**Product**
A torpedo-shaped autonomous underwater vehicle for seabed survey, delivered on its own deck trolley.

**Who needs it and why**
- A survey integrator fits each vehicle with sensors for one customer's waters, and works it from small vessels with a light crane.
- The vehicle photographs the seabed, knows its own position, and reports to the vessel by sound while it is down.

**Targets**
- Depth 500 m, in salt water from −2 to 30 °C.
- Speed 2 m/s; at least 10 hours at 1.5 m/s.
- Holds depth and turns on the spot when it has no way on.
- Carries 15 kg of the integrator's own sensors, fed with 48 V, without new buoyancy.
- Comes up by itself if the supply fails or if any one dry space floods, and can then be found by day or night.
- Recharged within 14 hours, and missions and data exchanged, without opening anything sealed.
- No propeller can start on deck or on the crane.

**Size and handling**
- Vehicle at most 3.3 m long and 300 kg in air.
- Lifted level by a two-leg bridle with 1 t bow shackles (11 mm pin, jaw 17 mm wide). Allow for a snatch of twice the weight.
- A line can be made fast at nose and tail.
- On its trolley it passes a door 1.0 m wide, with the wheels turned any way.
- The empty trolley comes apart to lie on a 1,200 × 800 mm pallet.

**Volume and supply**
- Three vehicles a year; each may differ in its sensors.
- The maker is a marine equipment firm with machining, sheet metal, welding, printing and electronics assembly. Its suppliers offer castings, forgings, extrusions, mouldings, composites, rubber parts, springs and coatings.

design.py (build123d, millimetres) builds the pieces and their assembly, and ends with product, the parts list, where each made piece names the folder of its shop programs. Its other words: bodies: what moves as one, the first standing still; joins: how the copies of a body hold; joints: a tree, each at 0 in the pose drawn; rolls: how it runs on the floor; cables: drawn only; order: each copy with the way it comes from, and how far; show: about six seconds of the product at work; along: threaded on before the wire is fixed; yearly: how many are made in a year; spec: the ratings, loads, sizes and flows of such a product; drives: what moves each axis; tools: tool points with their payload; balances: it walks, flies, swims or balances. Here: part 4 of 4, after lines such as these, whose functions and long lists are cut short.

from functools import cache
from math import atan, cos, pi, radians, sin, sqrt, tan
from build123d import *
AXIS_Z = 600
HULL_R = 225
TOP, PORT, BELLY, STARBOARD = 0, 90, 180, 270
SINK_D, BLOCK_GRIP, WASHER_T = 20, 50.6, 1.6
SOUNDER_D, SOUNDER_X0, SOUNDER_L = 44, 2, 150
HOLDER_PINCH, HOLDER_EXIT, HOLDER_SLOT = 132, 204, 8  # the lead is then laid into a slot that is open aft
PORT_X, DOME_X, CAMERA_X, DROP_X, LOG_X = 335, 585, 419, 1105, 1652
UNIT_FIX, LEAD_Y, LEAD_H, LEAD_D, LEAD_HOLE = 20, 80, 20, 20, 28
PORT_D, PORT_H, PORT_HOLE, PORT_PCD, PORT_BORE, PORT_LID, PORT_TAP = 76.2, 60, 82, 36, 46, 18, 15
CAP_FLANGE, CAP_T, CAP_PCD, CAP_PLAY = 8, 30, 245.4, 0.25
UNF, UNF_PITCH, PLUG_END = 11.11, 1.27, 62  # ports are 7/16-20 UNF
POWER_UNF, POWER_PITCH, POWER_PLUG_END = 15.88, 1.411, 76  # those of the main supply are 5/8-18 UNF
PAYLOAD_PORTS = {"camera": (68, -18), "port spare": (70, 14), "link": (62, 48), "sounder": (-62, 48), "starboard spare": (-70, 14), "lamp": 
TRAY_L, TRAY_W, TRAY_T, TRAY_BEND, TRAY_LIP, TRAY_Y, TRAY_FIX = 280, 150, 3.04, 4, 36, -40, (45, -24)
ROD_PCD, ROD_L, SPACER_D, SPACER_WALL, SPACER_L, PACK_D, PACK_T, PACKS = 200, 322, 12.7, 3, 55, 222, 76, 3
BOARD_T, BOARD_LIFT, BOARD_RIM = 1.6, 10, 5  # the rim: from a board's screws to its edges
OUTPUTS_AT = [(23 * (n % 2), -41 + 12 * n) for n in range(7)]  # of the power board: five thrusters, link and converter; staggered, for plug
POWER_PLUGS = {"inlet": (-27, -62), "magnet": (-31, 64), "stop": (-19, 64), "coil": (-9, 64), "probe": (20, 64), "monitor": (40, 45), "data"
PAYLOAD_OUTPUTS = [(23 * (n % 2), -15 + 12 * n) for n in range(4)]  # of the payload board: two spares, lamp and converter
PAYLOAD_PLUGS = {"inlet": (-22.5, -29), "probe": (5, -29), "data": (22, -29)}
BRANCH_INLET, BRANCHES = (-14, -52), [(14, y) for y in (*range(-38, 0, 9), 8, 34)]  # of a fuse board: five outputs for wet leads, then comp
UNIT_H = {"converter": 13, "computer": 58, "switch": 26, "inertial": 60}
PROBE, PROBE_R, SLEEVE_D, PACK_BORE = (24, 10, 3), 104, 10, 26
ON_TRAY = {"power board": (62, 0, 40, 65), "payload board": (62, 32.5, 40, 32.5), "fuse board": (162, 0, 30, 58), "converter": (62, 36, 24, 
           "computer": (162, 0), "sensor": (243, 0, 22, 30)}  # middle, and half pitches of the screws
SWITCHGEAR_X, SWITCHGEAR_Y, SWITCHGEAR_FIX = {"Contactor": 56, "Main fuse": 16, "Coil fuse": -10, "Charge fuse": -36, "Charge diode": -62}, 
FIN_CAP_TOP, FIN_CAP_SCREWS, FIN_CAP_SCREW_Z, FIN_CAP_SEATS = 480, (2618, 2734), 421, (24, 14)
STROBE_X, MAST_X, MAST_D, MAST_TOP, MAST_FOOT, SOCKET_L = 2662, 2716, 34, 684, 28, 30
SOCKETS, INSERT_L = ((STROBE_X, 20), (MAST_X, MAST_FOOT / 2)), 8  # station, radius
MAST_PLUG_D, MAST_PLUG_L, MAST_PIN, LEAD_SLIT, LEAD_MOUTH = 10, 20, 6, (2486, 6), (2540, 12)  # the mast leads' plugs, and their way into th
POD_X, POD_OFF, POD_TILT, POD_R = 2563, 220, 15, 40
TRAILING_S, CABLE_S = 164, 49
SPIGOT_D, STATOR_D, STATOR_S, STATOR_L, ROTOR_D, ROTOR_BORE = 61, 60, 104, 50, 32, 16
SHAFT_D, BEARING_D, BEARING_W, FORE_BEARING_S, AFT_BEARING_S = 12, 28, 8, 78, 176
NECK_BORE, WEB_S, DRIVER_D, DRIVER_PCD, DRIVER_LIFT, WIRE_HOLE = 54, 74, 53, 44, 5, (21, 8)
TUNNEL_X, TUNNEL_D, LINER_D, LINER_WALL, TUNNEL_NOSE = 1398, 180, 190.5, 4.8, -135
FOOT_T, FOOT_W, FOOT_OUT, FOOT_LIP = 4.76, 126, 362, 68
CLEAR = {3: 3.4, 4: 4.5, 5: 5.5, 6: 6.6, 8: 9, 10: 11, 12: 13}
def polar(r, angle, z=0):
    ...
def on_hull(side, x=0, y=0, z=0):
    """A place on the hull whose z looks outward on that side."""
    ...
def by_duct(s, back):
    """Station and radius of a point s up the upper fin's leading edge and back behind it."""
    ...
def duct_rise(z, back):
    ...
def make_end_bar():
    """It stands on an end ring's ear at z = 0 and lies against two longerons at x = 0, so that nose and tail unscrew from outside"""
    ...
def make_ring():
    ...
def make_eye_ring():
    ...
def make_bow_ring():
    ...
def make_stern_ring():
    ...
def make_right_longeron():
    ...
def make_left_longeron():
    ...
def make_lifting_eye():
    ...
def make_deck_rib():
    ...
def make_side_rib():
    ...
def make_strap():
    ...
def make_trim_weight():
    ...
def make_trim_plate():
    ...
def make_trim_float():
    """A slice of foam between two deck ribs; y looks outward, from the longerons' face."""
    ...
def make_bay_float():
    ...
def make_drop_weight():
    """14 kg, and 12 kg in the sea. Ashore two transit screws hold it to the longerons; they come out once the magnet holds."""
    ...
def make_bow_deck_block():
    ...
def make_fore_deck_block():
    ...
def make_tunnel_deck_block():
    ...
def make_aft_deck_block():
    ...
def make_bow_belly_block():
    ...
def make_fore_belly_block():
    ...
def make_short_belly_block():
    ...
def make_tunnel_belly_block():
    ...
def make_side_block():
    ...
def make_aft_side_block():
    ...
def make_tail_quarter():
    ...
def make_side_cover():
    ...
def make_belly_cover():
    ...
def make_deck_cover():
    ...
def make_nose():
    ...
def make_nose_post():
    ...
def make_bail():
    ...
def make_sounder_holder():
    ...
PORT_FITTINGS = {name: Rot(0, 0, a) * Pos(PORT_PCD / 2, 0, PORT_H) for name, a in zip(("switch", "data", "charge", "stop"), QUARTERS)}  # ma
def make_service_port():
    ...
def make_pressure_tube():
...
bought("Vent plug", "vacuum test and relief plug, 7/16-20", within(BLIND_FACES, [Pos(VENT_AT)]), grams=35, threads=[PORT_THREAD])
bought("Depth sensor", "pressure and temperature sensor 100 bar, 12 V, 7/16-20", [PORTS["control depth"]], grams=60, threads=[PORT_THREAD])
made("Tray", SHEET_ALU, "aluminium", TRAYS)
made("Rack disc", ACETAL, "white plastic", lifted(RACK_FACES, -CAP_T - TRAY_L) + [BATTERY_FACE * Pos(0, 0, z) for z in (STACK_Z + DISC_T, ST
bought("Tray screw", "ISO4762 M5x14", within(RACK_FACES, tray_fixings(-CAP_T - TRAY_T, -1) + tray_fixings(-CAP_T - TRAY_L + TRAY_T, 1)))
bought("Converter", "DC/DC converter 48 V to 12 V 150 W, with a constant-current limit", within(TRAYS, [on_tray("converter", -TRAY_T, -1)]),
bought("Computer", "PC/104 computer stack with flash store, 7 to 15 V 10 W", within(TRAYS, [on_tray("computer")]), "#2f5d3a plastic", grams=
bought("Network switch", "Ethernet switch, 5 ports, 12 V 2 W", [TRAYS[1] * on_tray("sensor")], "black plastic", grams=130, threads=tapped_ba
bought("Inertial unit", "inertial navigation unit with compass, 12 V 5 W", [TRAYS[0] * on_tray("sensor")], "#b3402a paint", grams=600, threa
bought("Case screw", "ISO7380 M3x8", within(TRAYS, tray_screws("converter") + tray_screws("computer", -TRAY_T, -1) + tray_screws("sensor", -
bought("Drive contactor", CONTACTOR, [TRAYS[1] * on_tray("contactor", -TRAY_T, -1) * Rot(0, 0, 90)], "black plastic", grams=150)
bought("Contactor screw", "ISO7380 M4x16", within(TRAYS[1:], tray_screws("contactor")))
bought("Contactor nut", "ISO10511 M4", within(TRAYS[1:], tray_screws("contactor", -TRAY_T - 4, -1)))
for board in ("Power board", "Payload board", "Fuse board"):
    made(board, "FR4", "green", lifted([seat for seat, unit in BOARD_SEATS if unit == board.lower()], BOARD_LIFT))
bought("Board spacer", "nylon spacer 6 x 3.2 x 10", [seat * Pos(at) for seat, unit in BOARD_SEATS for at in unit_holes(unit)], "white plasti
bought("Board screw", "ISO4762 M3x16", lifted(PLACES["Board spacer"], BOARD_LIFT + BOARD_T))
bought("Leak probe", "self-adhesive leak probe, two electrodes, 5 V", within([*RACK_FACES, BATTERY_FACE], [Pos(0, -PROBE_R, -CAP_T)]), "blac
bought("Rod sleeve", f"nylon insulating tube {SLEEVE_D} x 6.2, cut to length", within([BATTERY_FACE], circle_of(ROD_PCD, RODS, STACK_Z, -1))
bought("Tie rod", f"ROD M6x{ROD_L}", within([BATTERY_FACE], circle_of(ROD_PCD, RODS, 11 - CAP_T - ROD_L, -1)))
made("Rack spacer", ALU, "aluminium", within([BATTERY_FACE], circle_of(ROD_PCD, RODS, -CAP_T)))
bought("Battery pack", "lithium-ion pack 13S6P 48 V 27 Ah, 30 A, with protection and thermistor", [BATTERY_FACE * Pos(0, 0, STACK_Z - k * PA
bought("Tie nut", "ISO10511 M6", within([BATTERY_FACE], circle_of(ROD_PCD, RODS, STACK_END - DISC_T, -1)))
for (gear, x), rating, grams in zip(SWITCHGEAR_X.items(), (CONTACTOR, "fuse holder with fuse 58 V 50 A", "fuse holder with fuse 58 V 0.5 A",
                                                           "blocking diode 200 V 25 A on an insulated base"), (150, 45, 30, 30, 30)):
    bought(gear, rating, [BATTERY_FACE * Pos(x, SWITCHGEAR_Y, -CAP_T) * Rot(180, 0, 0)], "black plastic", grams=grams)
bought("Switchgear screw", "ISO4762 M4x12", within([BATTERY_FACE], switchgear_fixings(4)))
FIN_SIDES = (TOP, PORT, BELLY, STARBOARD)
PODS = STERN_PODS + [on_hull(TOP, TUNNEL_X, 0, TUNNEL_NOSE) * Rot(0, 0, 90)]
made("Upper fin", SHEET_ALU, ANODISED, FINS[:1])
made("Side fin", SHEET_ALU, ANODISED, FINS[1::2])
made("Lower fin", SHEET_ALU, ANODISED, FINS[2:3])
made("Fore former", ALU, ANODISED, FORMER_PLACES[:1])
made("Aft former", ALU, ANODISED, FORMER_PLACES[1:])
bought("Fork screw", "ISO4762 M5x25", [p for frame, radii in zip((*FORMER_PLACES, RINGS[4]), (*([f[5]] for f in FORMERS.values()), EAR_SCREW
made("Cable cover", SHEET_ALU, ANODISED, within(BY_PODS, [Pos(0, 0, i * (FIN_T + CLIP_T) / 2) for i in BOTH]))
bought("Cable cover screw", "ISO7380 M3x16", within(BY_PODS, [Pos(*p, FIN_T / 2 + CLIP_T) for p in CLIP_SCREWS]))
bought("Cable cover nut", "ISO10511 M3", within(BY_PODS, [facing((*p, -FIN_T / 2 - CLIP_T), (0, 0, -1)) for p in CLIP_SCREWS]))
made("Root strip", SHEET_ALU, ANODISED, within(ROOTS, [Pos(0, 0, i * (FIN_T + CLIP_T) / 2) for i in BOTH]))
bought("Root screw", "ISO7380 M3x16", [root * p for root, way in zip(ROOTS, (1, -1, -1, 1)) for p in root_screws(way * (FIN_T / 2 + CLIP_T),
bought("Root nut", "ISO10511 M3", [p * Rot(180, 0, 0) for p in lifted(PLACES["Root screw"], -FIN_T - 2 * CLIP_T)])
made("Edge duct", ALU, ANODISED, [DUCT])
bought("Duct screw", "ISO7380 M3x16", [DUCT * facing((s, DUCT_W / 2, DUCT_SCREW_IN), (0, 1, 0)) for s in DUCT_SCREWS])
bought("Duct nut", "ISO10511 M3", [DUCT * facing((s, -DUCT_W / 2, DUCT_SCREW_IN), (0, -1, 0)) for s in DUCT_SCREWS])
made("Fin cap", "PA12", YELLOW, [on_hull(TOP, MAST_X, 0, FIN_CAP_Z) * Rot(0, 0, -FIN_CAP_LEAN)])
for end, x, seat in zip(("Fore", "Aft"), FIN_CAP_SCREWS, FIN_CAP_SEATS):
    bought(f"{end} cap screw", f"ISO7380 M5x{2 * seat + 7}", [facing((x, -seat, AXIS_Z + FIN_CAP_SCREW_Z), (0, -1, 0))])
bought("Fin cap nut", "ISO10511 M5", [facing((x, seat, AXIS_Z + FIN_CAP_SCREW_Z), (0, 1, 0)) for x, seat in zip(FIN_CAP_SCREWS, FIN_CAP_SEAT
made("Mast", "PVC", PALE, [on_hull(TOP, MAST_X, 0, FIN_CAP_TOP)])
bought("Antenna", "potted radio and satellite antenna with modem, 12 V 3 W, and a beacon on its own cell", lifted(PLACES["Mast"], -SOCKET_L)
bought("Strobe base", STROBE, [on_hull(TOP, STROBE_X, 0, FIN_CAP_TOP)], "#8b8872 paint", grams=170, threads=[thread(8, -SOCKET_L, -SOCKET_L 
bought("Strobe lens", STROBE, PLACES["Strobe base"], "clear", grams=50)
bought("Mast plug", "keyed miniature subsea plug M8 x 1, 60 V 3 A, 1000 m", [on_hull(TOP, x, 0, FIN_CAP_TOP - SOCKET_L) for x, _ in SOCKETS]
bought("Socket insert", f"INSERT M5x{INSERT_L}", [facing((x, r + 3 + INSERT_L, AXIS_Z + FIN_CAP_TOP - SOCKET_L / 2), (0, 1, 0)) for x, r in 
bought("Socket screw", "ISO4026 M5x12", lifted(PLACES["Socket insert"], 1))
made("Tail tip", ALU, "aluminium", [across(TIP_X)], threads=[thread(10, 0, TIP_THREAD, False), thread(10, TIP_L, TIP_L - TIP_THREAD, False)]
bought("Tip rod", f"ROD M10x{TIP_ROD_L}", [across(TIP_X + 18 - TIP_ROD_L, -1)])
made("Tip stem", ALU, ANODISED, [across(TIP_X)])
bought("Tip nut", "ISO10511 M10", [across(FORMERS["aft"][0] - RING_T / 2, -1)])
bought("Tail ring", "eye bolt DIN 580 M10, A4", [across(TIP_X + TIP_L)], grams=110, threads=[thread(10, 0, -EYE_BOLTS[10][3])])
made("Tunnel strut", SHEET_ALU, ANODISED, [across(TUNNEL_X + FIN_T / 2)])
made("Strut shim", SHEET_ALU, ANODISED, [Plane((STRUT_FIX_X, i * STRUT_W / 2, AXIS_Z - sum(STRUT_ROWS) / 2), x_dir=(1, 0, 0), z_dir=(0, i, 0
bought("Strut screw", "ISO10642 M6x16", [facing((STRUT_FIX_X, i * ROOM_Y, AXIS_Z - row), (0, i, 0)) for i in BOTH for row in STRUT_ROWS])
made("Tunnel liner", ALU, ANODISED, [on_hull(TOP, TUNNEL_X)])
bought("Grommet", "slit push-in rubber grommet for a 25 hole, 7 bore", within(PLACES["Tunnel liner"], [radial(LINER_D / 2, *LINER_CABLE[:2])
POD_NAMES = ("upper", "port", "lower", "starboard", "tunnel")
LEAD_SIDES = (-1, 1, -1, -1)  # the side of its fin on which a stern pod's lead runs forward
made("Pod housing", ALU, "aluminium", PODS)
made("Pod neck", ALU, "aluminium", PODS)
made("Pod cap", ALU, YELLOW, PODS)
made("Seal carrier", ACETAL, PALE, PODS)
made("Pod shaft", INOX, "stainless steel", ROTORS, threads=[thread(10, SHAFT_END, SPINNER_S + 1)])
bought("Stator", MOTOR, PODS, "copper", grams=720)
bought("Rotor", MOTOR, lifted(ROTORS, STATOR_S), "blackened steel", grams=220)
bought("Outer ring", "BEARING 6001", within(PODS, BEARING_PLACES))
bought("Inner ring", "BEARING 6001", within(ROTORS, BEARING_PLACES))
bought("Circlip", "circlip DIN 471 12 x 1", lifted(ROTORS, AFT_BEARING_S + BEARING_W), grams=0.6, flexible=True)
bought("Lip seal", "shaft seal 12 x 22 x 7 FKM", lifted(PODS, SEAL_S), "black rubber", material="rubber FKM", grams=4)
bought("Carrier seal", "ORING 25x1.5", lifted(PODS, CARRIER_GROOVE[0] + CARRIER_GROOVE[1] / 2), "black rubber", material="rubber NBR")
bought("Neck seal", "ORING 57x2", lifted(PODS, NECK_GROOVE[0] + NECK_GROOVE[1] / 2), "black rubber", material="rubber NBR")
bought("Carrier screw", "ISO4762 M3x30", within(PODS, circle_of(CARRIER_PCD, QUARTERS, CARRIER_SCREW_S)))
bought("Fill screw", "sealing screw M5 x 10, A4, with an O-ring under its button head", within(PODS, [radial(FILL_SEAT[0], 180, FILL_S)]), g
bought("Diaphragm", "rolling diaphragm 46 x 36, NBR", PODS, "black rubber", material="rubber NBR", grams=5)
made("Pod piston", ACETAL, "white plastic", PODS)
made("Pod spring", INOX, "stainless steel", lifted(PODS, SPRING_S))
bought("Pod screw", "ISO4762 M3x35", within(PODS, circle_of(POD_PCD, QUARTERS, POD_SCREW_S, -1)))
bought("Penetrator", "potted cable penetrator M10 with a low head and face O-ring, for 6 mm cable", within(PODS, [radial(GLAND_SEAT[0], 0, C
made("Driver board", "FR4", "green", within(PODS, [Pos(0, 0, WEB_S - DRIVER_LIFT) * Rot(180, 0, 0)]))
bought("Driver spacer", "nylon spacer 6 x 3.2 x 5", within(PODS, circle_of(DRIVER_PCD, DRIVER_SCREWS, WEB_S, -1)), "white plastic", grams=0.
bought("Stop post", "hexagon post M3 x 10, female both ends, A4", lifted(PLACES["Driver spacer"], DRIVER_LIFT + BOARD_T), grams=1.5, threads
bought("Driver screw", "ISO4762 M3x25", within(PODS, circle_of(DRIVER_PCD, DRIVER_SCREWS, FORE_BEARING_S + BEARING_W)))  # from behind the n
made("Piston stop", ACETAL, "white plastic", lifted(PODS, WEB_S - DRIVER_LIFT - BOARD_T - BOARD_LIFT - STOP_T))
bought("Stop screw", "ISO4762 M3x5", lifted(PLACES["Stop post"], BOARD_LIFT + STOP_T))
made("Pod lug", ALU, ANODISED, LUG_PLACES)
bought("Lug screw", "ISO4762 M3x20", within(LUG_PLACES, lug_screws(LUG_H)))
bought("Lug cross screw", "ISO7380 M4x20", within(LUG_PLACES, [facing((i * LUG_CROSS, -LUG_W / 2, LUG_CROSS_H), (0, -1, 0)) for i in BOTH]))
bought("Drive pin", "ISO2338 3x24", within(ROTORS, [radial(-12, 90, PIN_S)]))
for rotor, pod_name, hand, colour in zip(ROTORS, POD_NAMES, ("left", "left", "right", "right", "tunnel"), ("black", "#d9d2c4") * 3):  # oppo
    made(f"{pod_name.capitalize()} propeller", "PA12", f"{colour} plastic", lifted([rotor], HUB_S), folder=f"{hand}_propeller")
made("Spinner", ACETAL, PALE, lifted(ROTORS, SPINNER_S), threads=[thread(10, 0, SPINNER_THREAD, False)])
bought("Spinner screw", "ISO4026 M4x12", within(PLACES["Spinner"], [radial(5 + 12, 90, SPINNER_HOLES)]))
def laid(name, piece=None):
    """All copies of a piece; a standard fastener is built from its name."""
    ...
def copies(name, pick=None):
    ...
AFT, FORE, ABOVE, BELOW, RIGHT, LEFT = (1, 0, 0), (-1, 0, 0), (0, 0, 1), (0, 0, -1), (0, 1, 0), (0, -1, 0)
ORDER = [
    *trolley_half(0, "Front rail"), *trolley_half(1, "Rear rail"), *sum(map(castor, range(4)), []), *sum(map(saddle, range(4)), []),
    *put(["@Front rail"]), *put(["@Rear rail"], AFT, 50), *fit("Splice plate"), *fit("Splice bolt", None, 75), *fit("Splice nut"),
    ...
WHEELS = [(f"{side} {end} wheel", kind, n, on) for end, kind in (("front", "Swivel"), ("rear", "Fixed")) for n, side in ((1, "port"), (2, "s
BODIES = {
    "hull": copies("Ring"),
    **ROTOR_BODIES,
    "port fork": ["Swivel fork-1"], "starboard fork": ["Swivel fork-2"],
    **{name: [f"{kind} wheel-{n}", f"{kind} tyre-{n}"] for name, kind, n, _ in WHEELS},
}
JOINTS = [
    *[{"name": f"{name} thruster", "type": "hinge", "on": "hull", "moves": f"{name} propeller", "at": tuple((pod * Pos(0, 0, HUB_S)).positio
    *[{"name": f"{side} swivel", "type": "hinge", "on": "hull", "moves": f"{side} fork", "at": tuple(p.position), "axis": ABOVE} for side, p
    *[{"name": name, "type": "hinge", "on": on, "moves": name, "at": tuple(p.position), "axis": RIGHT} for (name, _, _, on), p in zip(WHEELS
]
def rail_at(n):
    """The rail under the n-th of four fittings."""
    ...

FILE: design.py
JOINS = [  # the trolley's welds are MIG fillets; those of sleeves and pegs are ground flush
    *[[sleeve, rail_at(n // 3), "weld"] for n, sleeve in enumerate(copies("Crush sleeve"))],
    *[[peg, f"Saddle-{n // 2 + 1}", "weld"] for n, peg in enumerate(copies("Saddle peg"))],
    *[[f"Cross member-{n + 1}", rail_at(n // 2 * 2 + side), "weld"] for n in range(4) for side in (0, 1)],
    *[[f"{name}-{n + 1}", rail_at(n), "weld"] for name in ("Gusset", "Side pad", "End pad") for n in range(4)],
    *[[f"Gusset-{n + 1}", f"Cross member-{n // 2 + 2}", "weld"] for n in range(4)],
    *[[f"Rivet nut-{n + 1}", rail_at(n), "crimp"] for n in range(4)],
    *[[f"Castor wing-{n + 1}", f"Castor foot-{n + 1}", "weld"] for n in range(4)],
    *[pair for n in range(8) for pair in ([f"Saddle end-{n + 1}", f"Saddle-{n // 2 + 1}", "weld"], [f"Handle-{n + 1}", f"Saddle end-{n + 1}", "weld"])],
    *[[pad, f"Saddle-{n + 1}", "glue"] for n, pad in enumerate(copies("Cushion") + copies("Tail cushion"))],
    *[[stud, f"Saddle-{n // 4 + 1}", "press"] for n, stud in enumerate(copies("Saddle stud"))],
    *[[block, pad, "rests"] for block, pad in zip(("Bow belly block-1", "Fore belly block-1", "Tunnel belly block-1", "Aft deck block-2"), copies("Cushion") + copies("Tail cushion"))],
    ["Drop weight-1", "Release magnet-1", "magnet"], ["Antenna-1", "Mast-1", "glue"], ["Grommet-1", "Tunnel liner-1", "press"],
    *[[insert, "Fin cap-1", "press"] for insert in copies("Socket insert")],  # knurled, and melted in with a hot tip
    *[[f"Lead grommet-{n + 1}", f"Strap-{k + 1}", "press"] for n, (k, _) in enumerate(LEADS)],
    *[[probe, f"{cap} cap-1", "glue"] for probe, cap in zip(copies("Leak probe"), ("Payload", "Control", "Battery"))],
    *[[f"{a}-{k}", f"{b}-{k}", how] for k in range(1, 6)
      for a, b, how in (("Stator", "Pod housing", "glue"), ("Rotor", "Pod shaft", "glue"), ("Drive pin", "Pod shaft", "press"), ("Lip seal", "Seal carrier", "press"))],
    *[[f"Inner ring-{n + 1}", f"Pod shaft-{n // 2 + 1}", "press"] for n in range(10)],
]


# ---------------------------------------------------------------- cables
# Main rail: 48 V (39 to 54.6) from the three packs through the 50 A main fuse and the contactor, on 6 mm2 and 60 A wet plugs.
#   It carries 19 A at rated thrust, 40 A with every thruster at its peak and both converters loaded, 42 A for that on flat packs.
#   The main switch in the service port closes that contactor's coil, behind a 0.5 A fuse. Its key comes out only with the transit screws in.
# Drive rail: 48 V, 34 A at most, from the main rail through the drive contactor; it feeds the five thrusters and nothing else.
# Stop: the drive contactor's coil lies in series with the stop switch in the service port, the sea switch and a switch of the power board's controller.
#   With the stop key out, as on deck and on the crane, or the sea switch dry, the thrusters are dead, while magnet, computers and network stay fed.
# Thrusters: 48 V and RS-485 from 7.5 A outputs of the power board, one wet cable of 1 mm2 each, to the driver board in the pod, whose
#   terminals take 1.5 mm2 and 17.5 A. It feeds the stator's three phases with 4.3 A (6.7 A peak), reads its Hall sensors, and draws 3.5 A (6.7 A peak).
# Release magnet: 0.13 A from the main rail, behind a fuse of its own; it holds only while the power board feeds it. The board cuts the drives
#   and lets go on a leak, a hot pack, low packs or a silent computer, and with the stop key out on a leak alone; a tripped pack, a dead
#   board or a cut lead drops the weight by itself. With the vehicle's own 2.7 kg that lifts 14.8 kg, more than any one housing can ship
#   (control and payload 12.4 kg, battery 4). Strobe and satellite beacon then run on their own cells.
# Leak probes: one at the foot of each housing's rack cap, on 5 V from the power board. That of the battery housing and the three
#   packs' thermistors reach it by the monitor cable, that of the payload housing by the link cable.
# 12 V, 12 A from a converter in each of the control and payload housings, each behind a 5 A fuse of its own, to a fuse board. There the dome
#   has 3 A and each other wet lead 1 A; the computer and the dry unit each lie behind a diode and 4.7 mF, which carry them while such a fuse blows.
# Dome, Doppler log, antenna, strobe trigger, depth sensor: 12 V from the control fuse board, and serial lines of the control computer.
# Payload housing: 48 V behind a 10 A fuse that feeds nothing else, and Ethernet, by the link cable; camera, echo sounder and inertial unit
#   on its fuse board and the payload computer; the lamp and two spare sockets on 2 A outputs of the payload board, with RS-485.
# Data: the network switch joins both computers and the Ethernet socket in the service port, for missions and the survey's stills.
# Charging: 8 A from the socket in the service port through the blocking diode, which keeps that socket dead, a 15 A fuse and the main fuse.
def cable(d, points, finish="black rubber"):
    """A cable along straight runs between points, its corners rounded."""
    points = [Vector(p) for p in points]
    through = [(points[0], (points[1] - points[0]).normalized())]
    for n, (a, b, c) in enumerate(zip(points, points[1:], points[2:])):
        into, out = (b - a).normalized(), (c - b).normalized()
        room = min((b - through[-1][0]).length, (c - b).length * (1 if n == len(points) - 3 else 0.5))
        cut = min(room, 4.5 * d * tan(radians(into.get_angle(out)) / 2) + d)
        through += [(p, way) for p, way in ((b - into * cut, into), (b + out * cut, out)) if (p - through[-1][0]).length > 1]
    if (points[-1] - through[-1][0]).length > 1:
        through.append((points[-1], (points[-1] - points[-2]).normalized()))
    return {"d": d, "finish": finish, "through": [["hull", [round(v, 2) for v in p], [round(v, 3) for v in way]] for p, way in through]}


def seen(frame, *points):
    return [(frame * Pos(*p)).position for p in points]


def plug_end(port, straight=35):
    """The run into a port's plug."""
    end = POWER_PLUG_END if port in POWER_PORTS else PLUG_END
    return seen(PORTS[port], (0, 0, end + straight), (0, 0, end))


def unit_lead(k, side, start, lane=114):
    """From the gland of the sensor on the k-th strap down through the strap, into the gap beside the housings."""
    return seen(UNITS[k], (0, side * start, LEAD_H), (0, side * LEAD_Y, LEAD_H), (0, side * LEAD_Y, lane - UNIT_Z))


def past_control(port, lane):
    """From the tail along a lane beside the control housing, and round into a plug on its fore cap."""
    turn, end = plug_end(f"control {port}", 45)
    return seen(HULL, (2190, *lane), (turn.X, *lane)) + [turn, end]


def stern_lead(k, lane):
    side = LEAD_SIDES[k]
    inside = seen(on_hull(FIN_SIDES[k]), (2520, side * 26, 44), (2440, side * 28, 40)) + seen(HULL, (2345, 0.3 * lane[0], 0.3 * lane[1]))
    return cable(6, seen(PODS[k], (POD_R + 0.5, 0, CABLE_S), (168, 0, CABLE_S)) + inside + seen(HULL, (2240, 0.8 * lane[0], 0.8 * lane[1])) + past_control(POD_NAMES[k], lane))

def mast_lead(x, side, back, port):
    edge = [(px, 0, r) for px, r in (by_duct(duct_rise(z, back), back) for z in (352, 138))]
    inside = [(x, 0, FIN_CAP_TOP - SOCKET_L - MAST_PLUG_L), (x, 0, 405), (x - 14, side * 8, 372 + side * 5), (2570, side * 7, 368 + side * 5)]
    return cable(4, seen(HULL, *inside, *edge, (2304, side * 14, 118), (2280, side * 25, 90), (2240, side * 42, 108)) + past_control(port, (side * 68, 120)))


def deck_lead(fitting, lane):
    """From a fitting of the service port out of the cup and down through its strap, into a lane over the housings."""
    start = (PORT_FITTINGS[fitting] * Pos(0, 0, -13)).position
    shift, side = 0.28 * start.X, round(start.Y / abs(start.Y))
    return seen(UNITS[0], start, (shift, 0.3 * start.Y, LEAD_H), (shift, side * PORT_BORE, LEAD_H), (shift, side * LEAD_Y, LEAD_H), (shift, side * LEAD_Y, lane[1] - UNIT_Z)) + seen(HULL, (440, *lane))


def socket_tail(port, side=0, length=12):
    """The leads of a socket, out of the cap's dry side."""
    off, start = (3.2, -16.3) if port in POWER_PORTS else (2.2, -13)
    return seen(PORTS[port], (0, off * side, start), (0, off * side, -CAP_T - length))


def on_board(k, at, pin=2.5):
    """Where a lead ends in a connector of the upper board of the k-th rack; pin: how far from its first."""
    x, y = ON_TRAY[("payload board", "power board")[k]][:2]
    return (x + at[0] + pin, y + at[1], BOARD_LIFT + BOARD_T + 7)


def on_fuse_board(at, depth=7):
    return (ON_TRAY["fuse board"][0] + at[0] + 1.25, -at[1], -TRAY_T - BOARD_LIFT - BOARD_T - depth)


def on_unit(unit, x, y):
    return (ON_TRAY.get(unit, ON_TRAY["sensor"])[0] + x, y, UNIT_H[unit])


def drop(k, end, level=0):
    """Down into a connector on the k-th rack; each lead keeps a level of its own."""
    return seen(TRAYS[k], (*end[:2], 74 + 3.5 * level), end)


def rack_lead(d, port, side, end, level, colour=None):
    """From a socket to a connector on its rack; a long lead rises before the computer."""
    k = int(port.startswith("control"))
    rise = seen(TRAYS[k], (90, end[1], 74 + 3.5 * level)) if end[0] > 110 else []
    return cable(d, socket_tail(port, side, 4 * d) + rise + drop(k, end, level), colour or RED)


def from_branch(k, n, side, high):
    """From the n-th output of a fuse board, aft of its capacitors, and up round an edge of its tray."""
    x = ON_TRAY["fuse board"][0] + 36 + 3 * n
    return seen(TRAYS[k], on_fuse_board(BRANCHES[n]), on_fuse_board(BRANCHES[n], 22), (x, side * TRAY_EDGE, -32), (x, side * TRAY_EDGE, high))


def branch_lead(port, n, side):
    """The 12 V cores of a wet sensor's socket."""
    k, high = int(port.startswith("control")), 50 + 4 * n
    return cable(2, from_branch(k, n, side, high) + seen(TRAYS[k], (24, side * TRAY_EDGE, high)) + socket_tail(port, -1, 10)[::-1], RED)


def rack_wiring(k, unit, outputs, plugs):
    tray, under, edge = TRAYS[k], -TRAY_T - UNIT_H["converter"] / 2, TRAY_EDGE + 4
    x, y, half_x, half_y = ON_TRAY["converter"]
    feed, probe, inlet = on_board(k, outputs[-1]), on_board(k, plugs["probe"]), on_fuse_board(BRANCH_INLET)
    links = ((on_board(k, plugs["data"], 0), on_unit("computer", -32, 38)), (on_unit("computer", 32, -25), on_unit(unit, -12, -25)))
    return [cable(3, seen(tray, feed, (*feed[:2], 45), (x + 5, edge, 45), (x + 5, edge, under), (x + 5, y + half_y + BOARD_RIM, under)), RED),
            cable(3, seen(tray, (x + half_x + BOARD_RIM, inlet[1], under), (x + 50, inlet[1], under), (x + 58, inlet[1], -40), on_fuse_board(BRANCH_INLET, 26), inlet), RED),
            *[cable(2, from_branch(k, n, -1, 74) + drop(k, end), RED) for n, end in ((5, on_unit("computer", -10, -36)), (6, on_unit(unit, 12, -25)))],
            *[cable(3, drop(k, a)[::-1] + drop(k, b), RED) for a, b in links],
            cable(2, seen(tray, probe, (*probe[:2], 38), (x + 25, edge, 38), (x + 25, edge, -28), (20, 30, -PROBE_R - TRAY_Y + 8), (14, 0, -PROBE_R - TRAY_Y), (PROBE[2], 0, -PROBE_R - TRAY_Y)), RED)]


def drive_wiring():
    """The power board's inlet hands plus to the drive contactor under the tray, and takes it back as the drive rail."""
    tray, (x, y) = TRAYS[1], ON_TRAY["contactor"]
    plus, out, back, minus = (on_board(1, POWER_PLUGS["inlet"], 10 * pole) for pole in range(4))
    coil, low = on_board(1, POWER_PLUGS["coil"]), -TRAY_T - 20
    return [rack_lead(MAIN_D, "control supply", 1, plus, 1), rack_lead(MAIN_D, "control supply", -1, minus, 3, BLACK),
            *[cable(MAIN_D, seen(tray, end, (*end[:2], 64), (stud, -96, 64), (stud, -90, low), (stud, y - 20, low)), RED) for end, stud in ((out, x - 12), (back, x + 12))],
            cable(2, seen(tray, coil, (*coil[:2], 34), (x + 42, TRAY_EDGE, 34), (x + 42, TRAY_EDGE, low), (x + 42, y, low), (x + 20, y, low)), RED)]


def battery_wiring():
    """The packs lie in parallel; plus runs through fuse and contactor to the main socket, minus straight to it."""
    wall, face, y = PACK_BORE / 2, BATTERY_FACE, SWITCHGEAR_Y
    contactor, main, coil, charge, diode = SWITCHGEAR_X.values()
    middles = [STACK_Z - (k + 0.5) * PACK_T for k in range(PACKS)]
    links = [cable(MAIN_D, seen(face, polar(wall, a, z - 5), polar(6, a, z - 25), polar(6, a, below + 25), polar(wall, a, below + 5)), colour)
             for z, below in zip(middles, middles[1:]) for a, colour in ((-45, RED), (135, BLACK))]
    plus, minus = (seen(face, polar(wall, a, middles[0] + 5), polar(6, a, middles[0] + 25), polar(6, a, STACK_Z + 18)) for a in (-45, 135))

    def dry(*points):
        return seen(face, *[(px, py, -CAP_T - depth) for px, py, depth in points])

    return [*links,
            cable(MAIN_D, plus + dry((main, y, 47), (main, y, 22)), RED),
            cable(MAIN_D, minus + socket_tail("battery supply", 1, 47)[::-1]),
            cable(MAIN_D, dry((main + 11, y, 14), (contactor - 20, y, 14)), RED),
            cable(MAIN_D, socket_tail("battery supply", -1, 28) + dry((contactor + 12, y + 20, 28)), RED),
            cable(2, dry((main - 11, y, 14), (coil + 11, y, 14)), RED),
            cable(2, socket_tail("battery switch", -1, 14) + dry((coil, y + 45, 14), (coil, y + 20, 14)), RED),
            cable(2, socket_tail("battery switch", 1, 20) + dry((contactor - 14, y + 45, 20), (contactor - 14, y + 20, 20)), RED),
            cable(2, dry((contactor - 14, y + 10, 38), (contactor - 14, y + 10, 48), (12, 0, 60)) + minus[1:2]),
            cable(3, socket_tail("battery charge", -1, 15) + dry((diode - 6, y + 20, 15)), RED),
            cable(3, socket_tail("battery charge", 1, 44) + dry((-8, 0, 44)) + minus[1:2]),
            cable(3, dry((diode + 11, y, 14), (charge - 11, y, 14)), RED),
            cable(3, dry((charge, y - 12, 22), (charge, y - 12, 38), (main, y - 12, 38), (main, y - 12, 22)), RED),
            cable(3, socket_tail("battery monitor", 1, 36) + dry((0, 0, 36)) + seen(face, (0, 0, middles[-1] + 20), polar(wall, 45, middles[-1])), BLUE),
            cable(2, socket_tail("battery monitor", -1, 30) + dry((-23, 20, 30), (-23, -80, 30), (0, -PROBE_R, 14), (0, -PROBE_R, PROBE[2])), BLUE)]


HULL, MAIN_D, TRAY_EDGE = on_hull(TOP), 5.5, TRAY_W / 2 + 8
RED, BLACK, BLUE, ORANGE = "#b02020 rubber", "black rubber", "#2458a6 rubber", "#c8501e rubber"
CABLES = [
    cable(13, plug_end("battery supply", 30)[::-1] + seen(HULL, (1335, 120, 28), (1490, 120, 28)) + plug_end("control supply", 90), ORANGE),
    cable(5, plug_end("battery monitor", 40)[::-1] + seen(HULL, (1320, -116, 50), (1490, -116, 50)) + plug_end("control monitor", 100), BLUE),
    cable(6, seen(PODS[4], (POD_R + 0.5, 0, CABLE_S), (56, 0, CABLE_S)) + seen(on_hull(TOP, TUNNEL_X), *[polar(r, *LINER_CABLE[:2]) for r in (78, 126)]) + seen(HULL, (1520, 118, -70)) + plug_end("control tunnel", 100)),
    cable(5, unit_lead(4, -1, 42) + seen(HULL, (1190, 80, -114), (1290, 122, 0), (1500, 122, 0)) + plug_end("control magnet", 90)),
    cable(5, unit_lead(5, 1, 56, 5) + plug_end("control log")[1:]),
    cable(5, unit_lead(1, -1, 52) + seen(HULL, (1200, -80, 114), (1290, -112, 112), (1510, -112, 112)) + plug_end("control dome", 90)),
    cable(8, plug_end("payload link", 46)[::-1] + seen(HULL, (214, -59, 123), (1170, -59, 123), (1290, -122, 98), (1500, -122, 98)) + plug_end("control link", 100), BLUE),
    cable(5, unit_lead(2, 1, 42) + seen(HULL, (225, -80, -114)) + plug_end("payload camera")),
    cable(5, unit_lead(3, -1, 42) + seen(HULL, (225, 80, -114)) + plug_end("payload lamp")),
    cable(5, seen(NOSE, (0, 0, SOUNDER_X0 + SOUNDER_L), (0, 0, HOLDER_EXIT + 10), (-PAYLOAD_PORTS["sounder"][0], 0, HOLDER_EXIT + 10)) + plug_end("payload sounder", 46)),
    cable(7, deck_lead("charge", (-70, 121)) + seen(HULL, (1245, -70, 121)) + plug_end("battery charge", 47), ORANGE),
    cable(4, deck_lead("switch", (80, 114)) + seen(HULL, (1240, 80, 114)) + plug_end("battery switch", 42)),
    cable(6, deck_lead("data", (69, 121)) + seen(HULL, (1200, 69, 121), (1290, 112, 112), (1510, 112, 112)) + plug_end("control data", 90), BLUE),
    cable(4, deck_lead("stop", (-84, 104)) + seen(HULL, (1200, -84, 104), (1290, -106, 88), (1510, -106, 88)) + plug_end("control stop", 90)),
    cable(3, seen(HULL, (1610, -95, 118.6), (1610, -60, 118.6)) + seen(PORTS["control stop"], (0, 0, PLUG_END + 60))),  # from the sea switch, spliced into one core of the stop lead
    stern_lead(0, (-80, 112)), stern_lead(1, (-68, -120)), stern_lead(2, (68, -120)), stern_lead(3, (80, 112)),
    mast_lead(STROBE_X, 1, 5, "strobe"), mast_lead(MAST_X, -1, 10, "antenna"),
    *[cable(3, seen(pod, polar(WIRE_HOLE[0], WIRE_ANGLE, STATOR_S - 8), polar(WIRE_HOLE[0], WIRE_ANGLE, 62), polar(8, WIRE_ANGLE, 62)), RED) for pod in PODS],
    *[cable(2.5, seen(pod, (NECK_BORE / 2, 0, CABLE_S), (22.5, 0, CABLE_S + 3), (22.5, 0, 59), (19, 0, 64)), RED) for pod in PODS],
    *battery_wiring(),
    *rack_wiring(0, "inertial", PAYLOAD_OUTPUTS, PAYLOAD_PLUGS), *rack_wiring(1, "switch", OUTPUTS_AT, POWER_PLUGS), *drive_wiring(),
    *[rack_lead(d, f"payload {port}", side, end, n) for n, (d, port, side, end) in enumerate((
        (3, "lamp", 0, on_board(0, PAYLOAD_OUTPUTS[2])), (4, "link", 1, on_board(0, PAYLOAD_PLUGS["inlet"])), (3, "port spare", 0, on_board(0, PAYLOAD_OUTPUTS[0])), (3, "starboard spare", 0, on_board(0, PAYLOAD_OUTPUTS[1])),
        (2, "sounder", 1, on_unit("computer", -20, 20)), (3, "link", -1, on_unit("computer", -20, -20)), (2, "camera", 1, on_unit("computer", -20, -5))))],
    *[rack_lead(5, f"control {name}", 0, on_board(1, at), n) for n, (name, at) in enumerate(zip(("port", "upper", "lower", "starboard", "tunnel"), OUTPUTS_AT))],
    *[rack_lead(d, f"control {port}", side, end, n) for n, (d, port, side, end) in enumerate((
        (3, "magnet", 0, on_board(1, POWER_PLUGS["magnet"])), (3, "monitor", 0, on_board(1, POWER_PLUGS["monitor"], 0)), (4, "link", -1, on_board(1, OUTPUTS_AT[5])), (2, "depth", 1, on_unit("computer", -25, -20)),
        (2, "log", 1, on_unit("computer", 20, 36)), (2, "dome", 1, on_unit("computer", 20, -10)), (2, "antenna", 1, on_unit("computer", -10, -28)), (2, "strobe", 1, on_unit("computer", -10, 28)),
        (3, "link", 1, on_unit("switch", 0, -15)), (3, "data", 0, on_unit("switch", 0, 5)), (3, "stop", 0, on_board(1, POWER_PLUGS["stop"]))))],
    *[branch_lead(*lead) for lead in (("control dome", 0, -1), ("control log", 1, 1), ("control strobe", 2, 1), ("control antenna", 3, -1), ("control depth", 4, -1), ("payload sounder", 1, 1), ("payload camera", 2, -1))],
]

if __name__ == "__main__":
    assembly = Compound(children=[
        *laid("Front rail", make_front_rail()),  # Front rail
        *laid("Rear rail", make_rear_rail()),  # Rear rail
        *laid("Crush sleeve", make_crush_sleeve()),  # Crush sleeve
        *laid("Cross member", make_cross_member()),  # Cross member
        *laid("Gusset", make_gusset()),  # Gusset
        *laid("Side pad", make_side_pad()),  # Side pad
        *laid("End pad", make_end_pad()),  # End pad
        *laid("Splice plate", make_splice_plate()),  # Splice plate
        *laid("Splice bolt"),  # Splice bolt
        *laid("Splice nut"),  # Splice nut
        *laid("Rivet nut", make_rivet_nut()),  # Rivet nut
        *laid("Eye bolt", make_eye_bolt(12)),  # Eye bolt
        *laid("Castor foot", make_castor_foot()),  # Castor foot
        *laid("Castor wing", make_castor_wing()),  # Castor wing
        *laid("Bracket bolt"),  # Bracket bolt
        *laid("Wing nut"),  # Wing nut
        *laid("Castor bolt"),  # Castor bolt
        *laid("Castor nut"),  # Castor nut
        *laid("Swivel plate", make_swivel_plate()),  # Swivel plate
        *laid("Swivel fork", make_swivel_fork()),  # Swivel fork
        *laid("Swivel wheel", make_wheel()),  # Swivel wheel
        *laid("Swivel tyre", make_tyre()),  # Swivel tyre
        *laid("Fixed fork", make_fixed_fork()),  # Fixed fork
        *laid("Fixed wheel", make_wheel()),  # Fixed wheel
        *laid("Fixed tyre", make_tyre()),  # Fixed tyre
        *laid("Saddle", make_saddle()),  # Saddle
        *laid("Saddle peg", make_saddle_peg()),  # Saddle peg
        *laid("Saddle stud"),  # Saddle stud
        *laid("Saddle nut"),  # Saddle nut
        *laid("Saddle end", make_saddle_end()),  # Saddle end
        *laid("Handle", make_handle()),  # Handle
        *laid("Cushion", make_cushion()),  # Cushion
        *laid("Tail cushion", make_tail_cushion()),  # Tail cushion
        *laid("Bow ring", make_bow_ring()),  # Bow ring
        *laid("Ring", make_ring()),  # Ring
        *laid("Eye ring", make_eye_ring()),  # Eye ring
        *laid("Stern ring", make_stern_ring()),  # Stern ring
        *laid("Right longeron", make_right_longeron()),  # Right longeron
        *laid("Left longeron", make_left_longeron()),  # Left longeron
        *laid("Ring screw"),  # Ring screw
        *laid("End bar", make_end_bar()),  # End bar
        *laid("Ear screw"),  # Ear screw
        *laid("End ring screw"),  # End ring screw
        *laid("Lifting eye", make_lifting_eye()),  # Lifting eye
        *laid("Eye screw"),  # Eye screw
        *laid("Deck rib", make_deck_rib()),  # Deck rib
        *laid("Side rib", make_side_rib()),  # Side rib
        *laid("Rib screw"),  # Rib screw
        *laid("Strap", make_strap()),  # Strap
        *laid("Lead grommet", make_lead_grommet()),  # Lead grommet
        *laid("Strap screw"),  # Strap screw
        *laid("Unit screw"),  # Unit screw
        *laid("Trim weight", make_trim_weight()),  # Trim weight
        *laid("Trim plate", make_trim_plate()),  # Trim plate
        *laid("Trim screw"),  # Trim screw
        *laid("Trim nut"),  # Trim nut
        *laid("Trim float", make_trim_float()),  # Trim float
        *laid("Bay float", make_bay_float()),  # Bay float
        *laid("Float washer", sleeve(18, 6.4, WASHER_T)),  # Float washer
        *laid("Anode", sleeve(40, CLEAR[6], 10)),  # Anode
        *laid("Anode screw"),  # Anode screw
        *laid("Sea switch", make_sea_switch()),  # Sea switch
        *laid("Sea switch screw"),  # Sea switch screw
        *laid("Side block", make_side_block()),  # Side block
        *laid("Aft side block", make_aft_side_block()),  # Aft side block
        *laid("Bow deck block", make_bow_deck_block()),  # Bow deck block
        *laid("Fore deck block", make_fore_deck_block()),  # Fore deck block
        *laid("Tunnel deck block", make_tunnel_deck_block()),  # Tunnel deck block
        *laid("Aft deck block", make_aft_deck_block()),  # Aft deck block
        *laid("Bow belly block", make_bow_belly_block()),  # Bow belly block
        *laid("Fore belly block", make_fore_belly_block()),  # Fore belly block
        *laid("Short belly block", make_short_belly_block()),  # Short belly block
        *laid("Tunnel belly block", make_tunnel_belly_block()),  # Tunnel belly block
        *laid("Tail quarter", make_tail_quarter()),  # Tail quarter
        *laid("Block washer", sleeve(18, 6.4, WASHER_T)),  # Block washer
        *laid("Block screw"),  # Block screw
        *laid("Long block screw"),  # Long block screw
        *laid("Short block screw"),  # Short block screw
        *laid("Side cover", make_side_cover()),  # Side cover
        *laid("Deck cover", make_deck_cover()),  # Deck cover
        *laid("Belly cover", make_belly_cover()),  # Belly cover
        *laid("Side cover screw"),  # Side cover screw
        *laid("Deck cover screw"),  # Deck cover screw
        *laid("Nose", make_nose()),  # Nose
        *laid("Nose post", make_nose_post()),  # Nose post
        *laid("Post screw"),  # Post screw
        *laid("Nose screw"),  # Nose screw
        *laid("Bail", make_bail()),  # Bail
        *laid("Bail nut"),  # Bail nut
        *laid("Sounder holder", make_sounder_holder()),  # Sounder holder
        *laid("Holder screw"),  # Holder screw
        *laid("Echo sounder", make_echo_sounder()),  # Echo sounder
        *laid("Sounder screw"),  # Sounder screw
        *laid("Service port", make_service_port()),  # Service port
        *laid("Dome", make_dome()),  # Dome
        *laid("Camera", make_camera()),  # Camera
        *laid("Lamp", make_camera()),  # Lamp
        *laid("Release magnet", make_release_magnet()),  # Release magnet
        *laid("Drop weight", make_drop_weight()),  # Drop weight
        *laid("Transit screw"),  # Transit screw
        *laid("Doppler log", make_doppler_log()),  # Doppler log
        *laid("Main switch", make_key_switch()),  # Main switch
        *laid("Stop switch", make_key_switch()),  # Stop switch
        *laid("Pressure tube", make_pressure_tube()),  # Pressure tube
        *laid("Payload cap", make_payload_cap()),  # Payload cap
        *laid("Blind cap", make_blind_cap()),  # Blind cap
        *laid("Battery cap", make_battery_cap()),  # Battery cap
        *laid("Control cap", make_control_cap()),  # Control cap
        *laid("Cap seal", make_o_ring(231, 3)),  # Cap seal
        *laid("Cap screw"),  # Cap screw
        *laid("Cap anode", sleeve(40, CLEAR[6], 10)),  # Cap anode
        *laid("Cap anode screw"),  # Cap anode screw
        *laid("Clamp cheek", make_clamp_cheek()),  # Clamp cheek
        *laid("Cheek bolt"),  # Cheek bolt
        *laid("Cheek screw"),  # Cheek screw
        *laid("Housing stop"),  # Housing stop
        *laid("Socket", make_socket()),  # Socket
        *laid("Plug", make_plug()),  # Plug
        *laid("Dummy plug", make_dummy_plug()),  # Dummy plug
        *laid("Power socket", make_power_socket()),  # Power socket
        *laid("Power plug", make_power_plug()),  # Power plug
        *laid("Vent plug", port_fitting([(6, 0), (6, 14), (0, 14)])),  # Vent plug
        *laid("Depth sensor", port_fitting([(8, 0), (8, 30), (0, 30)])),  # Depth sensor
        *laid("Tray", make_tray()),  # Tray
        *laid("Rack disc", make_rack_disc()),  # Rack disc
        *laid("Tray screw"),  # Tray screw
        *laid("Converter", tray_unit("converter", UNIT_H["converter"])),  # Converter
        *laid("Computer", tray_unit("computer", UNIT_H["computer"])),  # Computer
        *laid("Network switch", tray_unit("sensor", UNIT_H["switch"])),  # Network switch
        *laid("Inertial unit", tray_unit("sensor", UNIT_H["inertial"])),  # Inertial unit
        *laid("Case screw"),  # Case screw
        *laid("Drive contactor", make_switchgear(40, 38)),  # Drive contactor
        *laid("Contactor screw"),  # Contactor screw
        *laid("Contactor nut"),  # Contactor nut
        *laid("Power board", make_power_board()),  # Power board
        *laid("Payload board", make_payload_board()),  # Payload board
        *laid("Fuse board", make_fuse_board()),  # Fuse board
        *laid("Board spacer", sleeve(6, 3.2, BOARD_LIFT)),  # Board spacer
        *laid("Board screw"),  # Board screw
        *laid("Leak probe", make_leak_probe()),  # Leak probe
        *laid("Rod sleeve", sleeve(SLEEVE_D, 6.2, PACKS * PACK_T - 0.5)),  # Rod sleeve
        *laid("Tie rod"),  # Tie rod
        *laid("Rack spacer", make_rack_spacer()),  # Rack spacer
        *laid("Battery pack", make_pack()),  # Battery pack
        *laid("Tie nut"),  # Tie nut
        *laid("Contactor", make_switchgear(40, 38)),  # Contactor
        *laid("Main fuse", make_switchgear(22, 22)),  # Main fuse
        *laid("Coil fuse", make_switchgear(22, 22)),  # Coil fuse
        *laid("Charge fuse", make_switchgear(22, 22)),  # Charge fuse
        *laid("Charge diode", make_switchgear(22, 22)),  # Charge diode
        *laid("Switchgear screw"),  # Switchgear screw
        *laid("Upper fin", make_upper_fin()),  # Upper fin
        *laid("Side fin", make_side_fin()),  # Side fin
        *laid("Lower fin", make_lower_fin()),  # Lower fin
        *laid("Fore former", make_fore_former()),  # Fore former
        *laid("Aft former", make_aft_former()),  # Aft former
        *laid("Fork screw"),  # Fork screw
        *laid("Cable cover", make_cable_cover()),  # Cable cover
        *laid("Cable cover screw"),  # Cable cover screw
        *laid("Cable cover nut"),  # Cable cover nut
        *laid("Root strip", make_root_strip()),  # Root strip
        *laid("Root screw"),  # Root screw
        *laid("Root nut"),  # Root nut
        *laid("Edge duct", make_edge_duct()),  # Edge duct
        *laid("Duct screw"),  # Duct screw
        *laid("Duct nut"),  # Duct nut
        *laid("Fin cap", make_fin_cap()),  # Fin cap
        *laid("Fore cap screw"),  # Fore cap screw
        *laid("Aft cap screw"),  # Aft cap screw
        *laid("Fin cap nut"),  # Fin cap nut
        *laid("Mast", make_mast()),  # Mast
        *laid("Antenna", make_antenna()),  # Antenna
        *laid("Strobe base", make_strobe_base()),  # Strobe base
        *laid("Strobe lens", make_strobe_lens()),  # Strobe lens
        *laid("Mast plug", make_mast_plug()),  # Mast plug
        *laid("Socket insert", sleeve(6, 5, -INSERT_L)),  # Socket insert
        *laid("Socket screw"),  # Socket screw
        *laid("Tail tip", make_tail_tip()),  # Tail tip
        *laid("Tip rod"),  # Tip rod
        *laid("Tip stem", make_tip_stem()),  # Tip stem
        *laid("Tip nut"),  # Tip nut
        *laid("Tail ring", make_eye_bolt(10)),  # Tail ring
        *laid("Tunnel strut", make_tunnel_strut()),  # Tunnel strut
        *laid("Strut shim", make_strut_shim()),  # Strut shim
        *laid("Strut screw"),  # Strut screw
        *laid("Tunnel liner", make_tunnel_liner()),  # Tunnel liner
        *laid("Grommet", make_grommet()),  # Grommet
        *laid("Pod housing", make_pod_housing()),  # Pod housing
        *laid("Pod neck", make_pod_neck()),  # Pod neck
        *laid("Pod cap", make_pod_cap()),  # Pod cap
        *laid("Seal carrier", make_seal_carrier()),  # Seal carrier
        *laid("Pod shaft", make_pod_shaft()),  # Pod shaft
        *laid("Stator", make_stator()),  # Stator
        *laid("Rotor", sleeve(ROTOR_D, ROTOR_BORE, STATOR_L)),  # Rotor
        *laid("Outer ring", sleeve(BEARING_D, 17.6, BEARING_W)),  # Outer ring
        *laid("Inner ring", sleeve(17.1, SHAFT_D, BEARING_W)),  # Inner ring
        *laid("Circlip", make_circlip()),  # Circlip
        *laid("Lip seal", make_lip_seal()),  # Lip seal
        *laid("Carrier seal", make_o_ring(25, 1.5)),  # Carrier seal
        *laid("Neck seal", make_o_ring(57, 2)),  # Neck seal
        *laid("Carrier screw"),  # Carrier screw
        *laid("Fill screw", make_fastener("ISO7380 M5x10")),  # Fill screw
        *laid("Diaphragm", make_diaphragm()),  # Diaphragm
        *laid("Pod piston", make_pod_piston()),  # Pod piston
        *laid("Pod spring", make_pod_spring()),  # Pod spring
        *laid("Pod screw"),  # Pod screw
        *laid("Penetrator", make_penetrator()),  # Penetrator
        *laid("Driver board", make_driver_board()),  # Driver board
        *laid("Driver spacer", sleeve(6, 3.2, DRIVER_LIFT)),  # Driver spacer
        *laid("Stop post", make_stop_post()),  # Stop post
        *laid("Driver screw"),  # Driver screw
        *laid("Piston stop", make_piston_stop()),  # Piston stop
        *laid("Stop screw"),  # Stop screw
        *laid("Pod lug", make_pod_lug()),  # Pod lug
        *laid("Lug screw"),  # Lug screw
        *laid("Lug cross screw"),  # Lug cross screw
        *laid("Drive pin"),  # Drive pin
        *laid("Upper propeller", make_left_propeller()),  # Upper propeller
        *laid("Port propeller", make_left_propeller()),  # Port propeller
        *laid("Lower propeller", make_right_propeller()),  # Lower propeller
        *laid("Starboard propeller", make_right_propeller()),  # Starboard propeller
        *laid("Tunnel propeller", make_tunnel_propeller()),  # Tunnel propeller
        *laid("Spinner", make_spinner()),  # Spinner
        *laid("Spinner screw"),  # Spinner screw
    ])

product = {
    "name": "Autonomous underwater survey vehicle on its trolley",
    "yearly": 3,
    "pieces": PIECES,
    "bodies": BODIES,
    "joins": JOINS,
    "joints": JOINTS,
    "drives": [{"joint": f"{name} thruster", "by": [f"Stator-{k + 1}", f"Rotor-{k + 1}"], "rated": 1.3, "peak": 2.0, "speed": 8400, "brake": False} for k, name in enumerate(POD_NAMES)],
    "tools": [{"on": "Camera-1", "at": [CAMERA_X, 0, AXIS_Z - HULL_R], "payload_kg": 15}],  # more sensors, in the side bays or the payload housing, in place of the trim stacks there
    "balances": True,
    "rolls": {"along": AFT, "wheels": [[name, f"{kind} tyre-{n}"] for name, kind, n, _ in WHEELS]},
    "cables": CABLES,
    "order": ORDER,
    "show": [
        {"move": {"roll": -300}, "seconds": 1},
        {"move": {"tunnel thruster": -1440}, "seconds": 1},  # dive
        {"move": {"upper thruster": 1440, "port thruster": 1440, "lower thruster": -1440, "starboard thruster": -1440}, "seconds": 2, "steady": True},  # ahead
        {"move": {"port thruster": 2160, "starboard thruster": -720}, "seconds": 1, "steady": True},  # turn to starboard
        {"move": {"upper thruster": 720, "lower thruster": -2160, "tunnel thruster": 0}, "seconds": 1, "steady": True},  # bow up, and rise
    ],
    "spec": {
        "grams": 309000,
        "size": [2960, 2 * FOOT_OUT, AXIS_Z + MAST_TOP],
        "volts": 48,
        "ip": 68,  # the housings bear 50 bar from outside, at 500 m
        "loads": [{"on": eye, "newtons": 4500, "way": ABOVE} for eye in copies("Lifting eye")],  # the fore eye's six sevenths of the weight, doubled for a snatch
    },
}
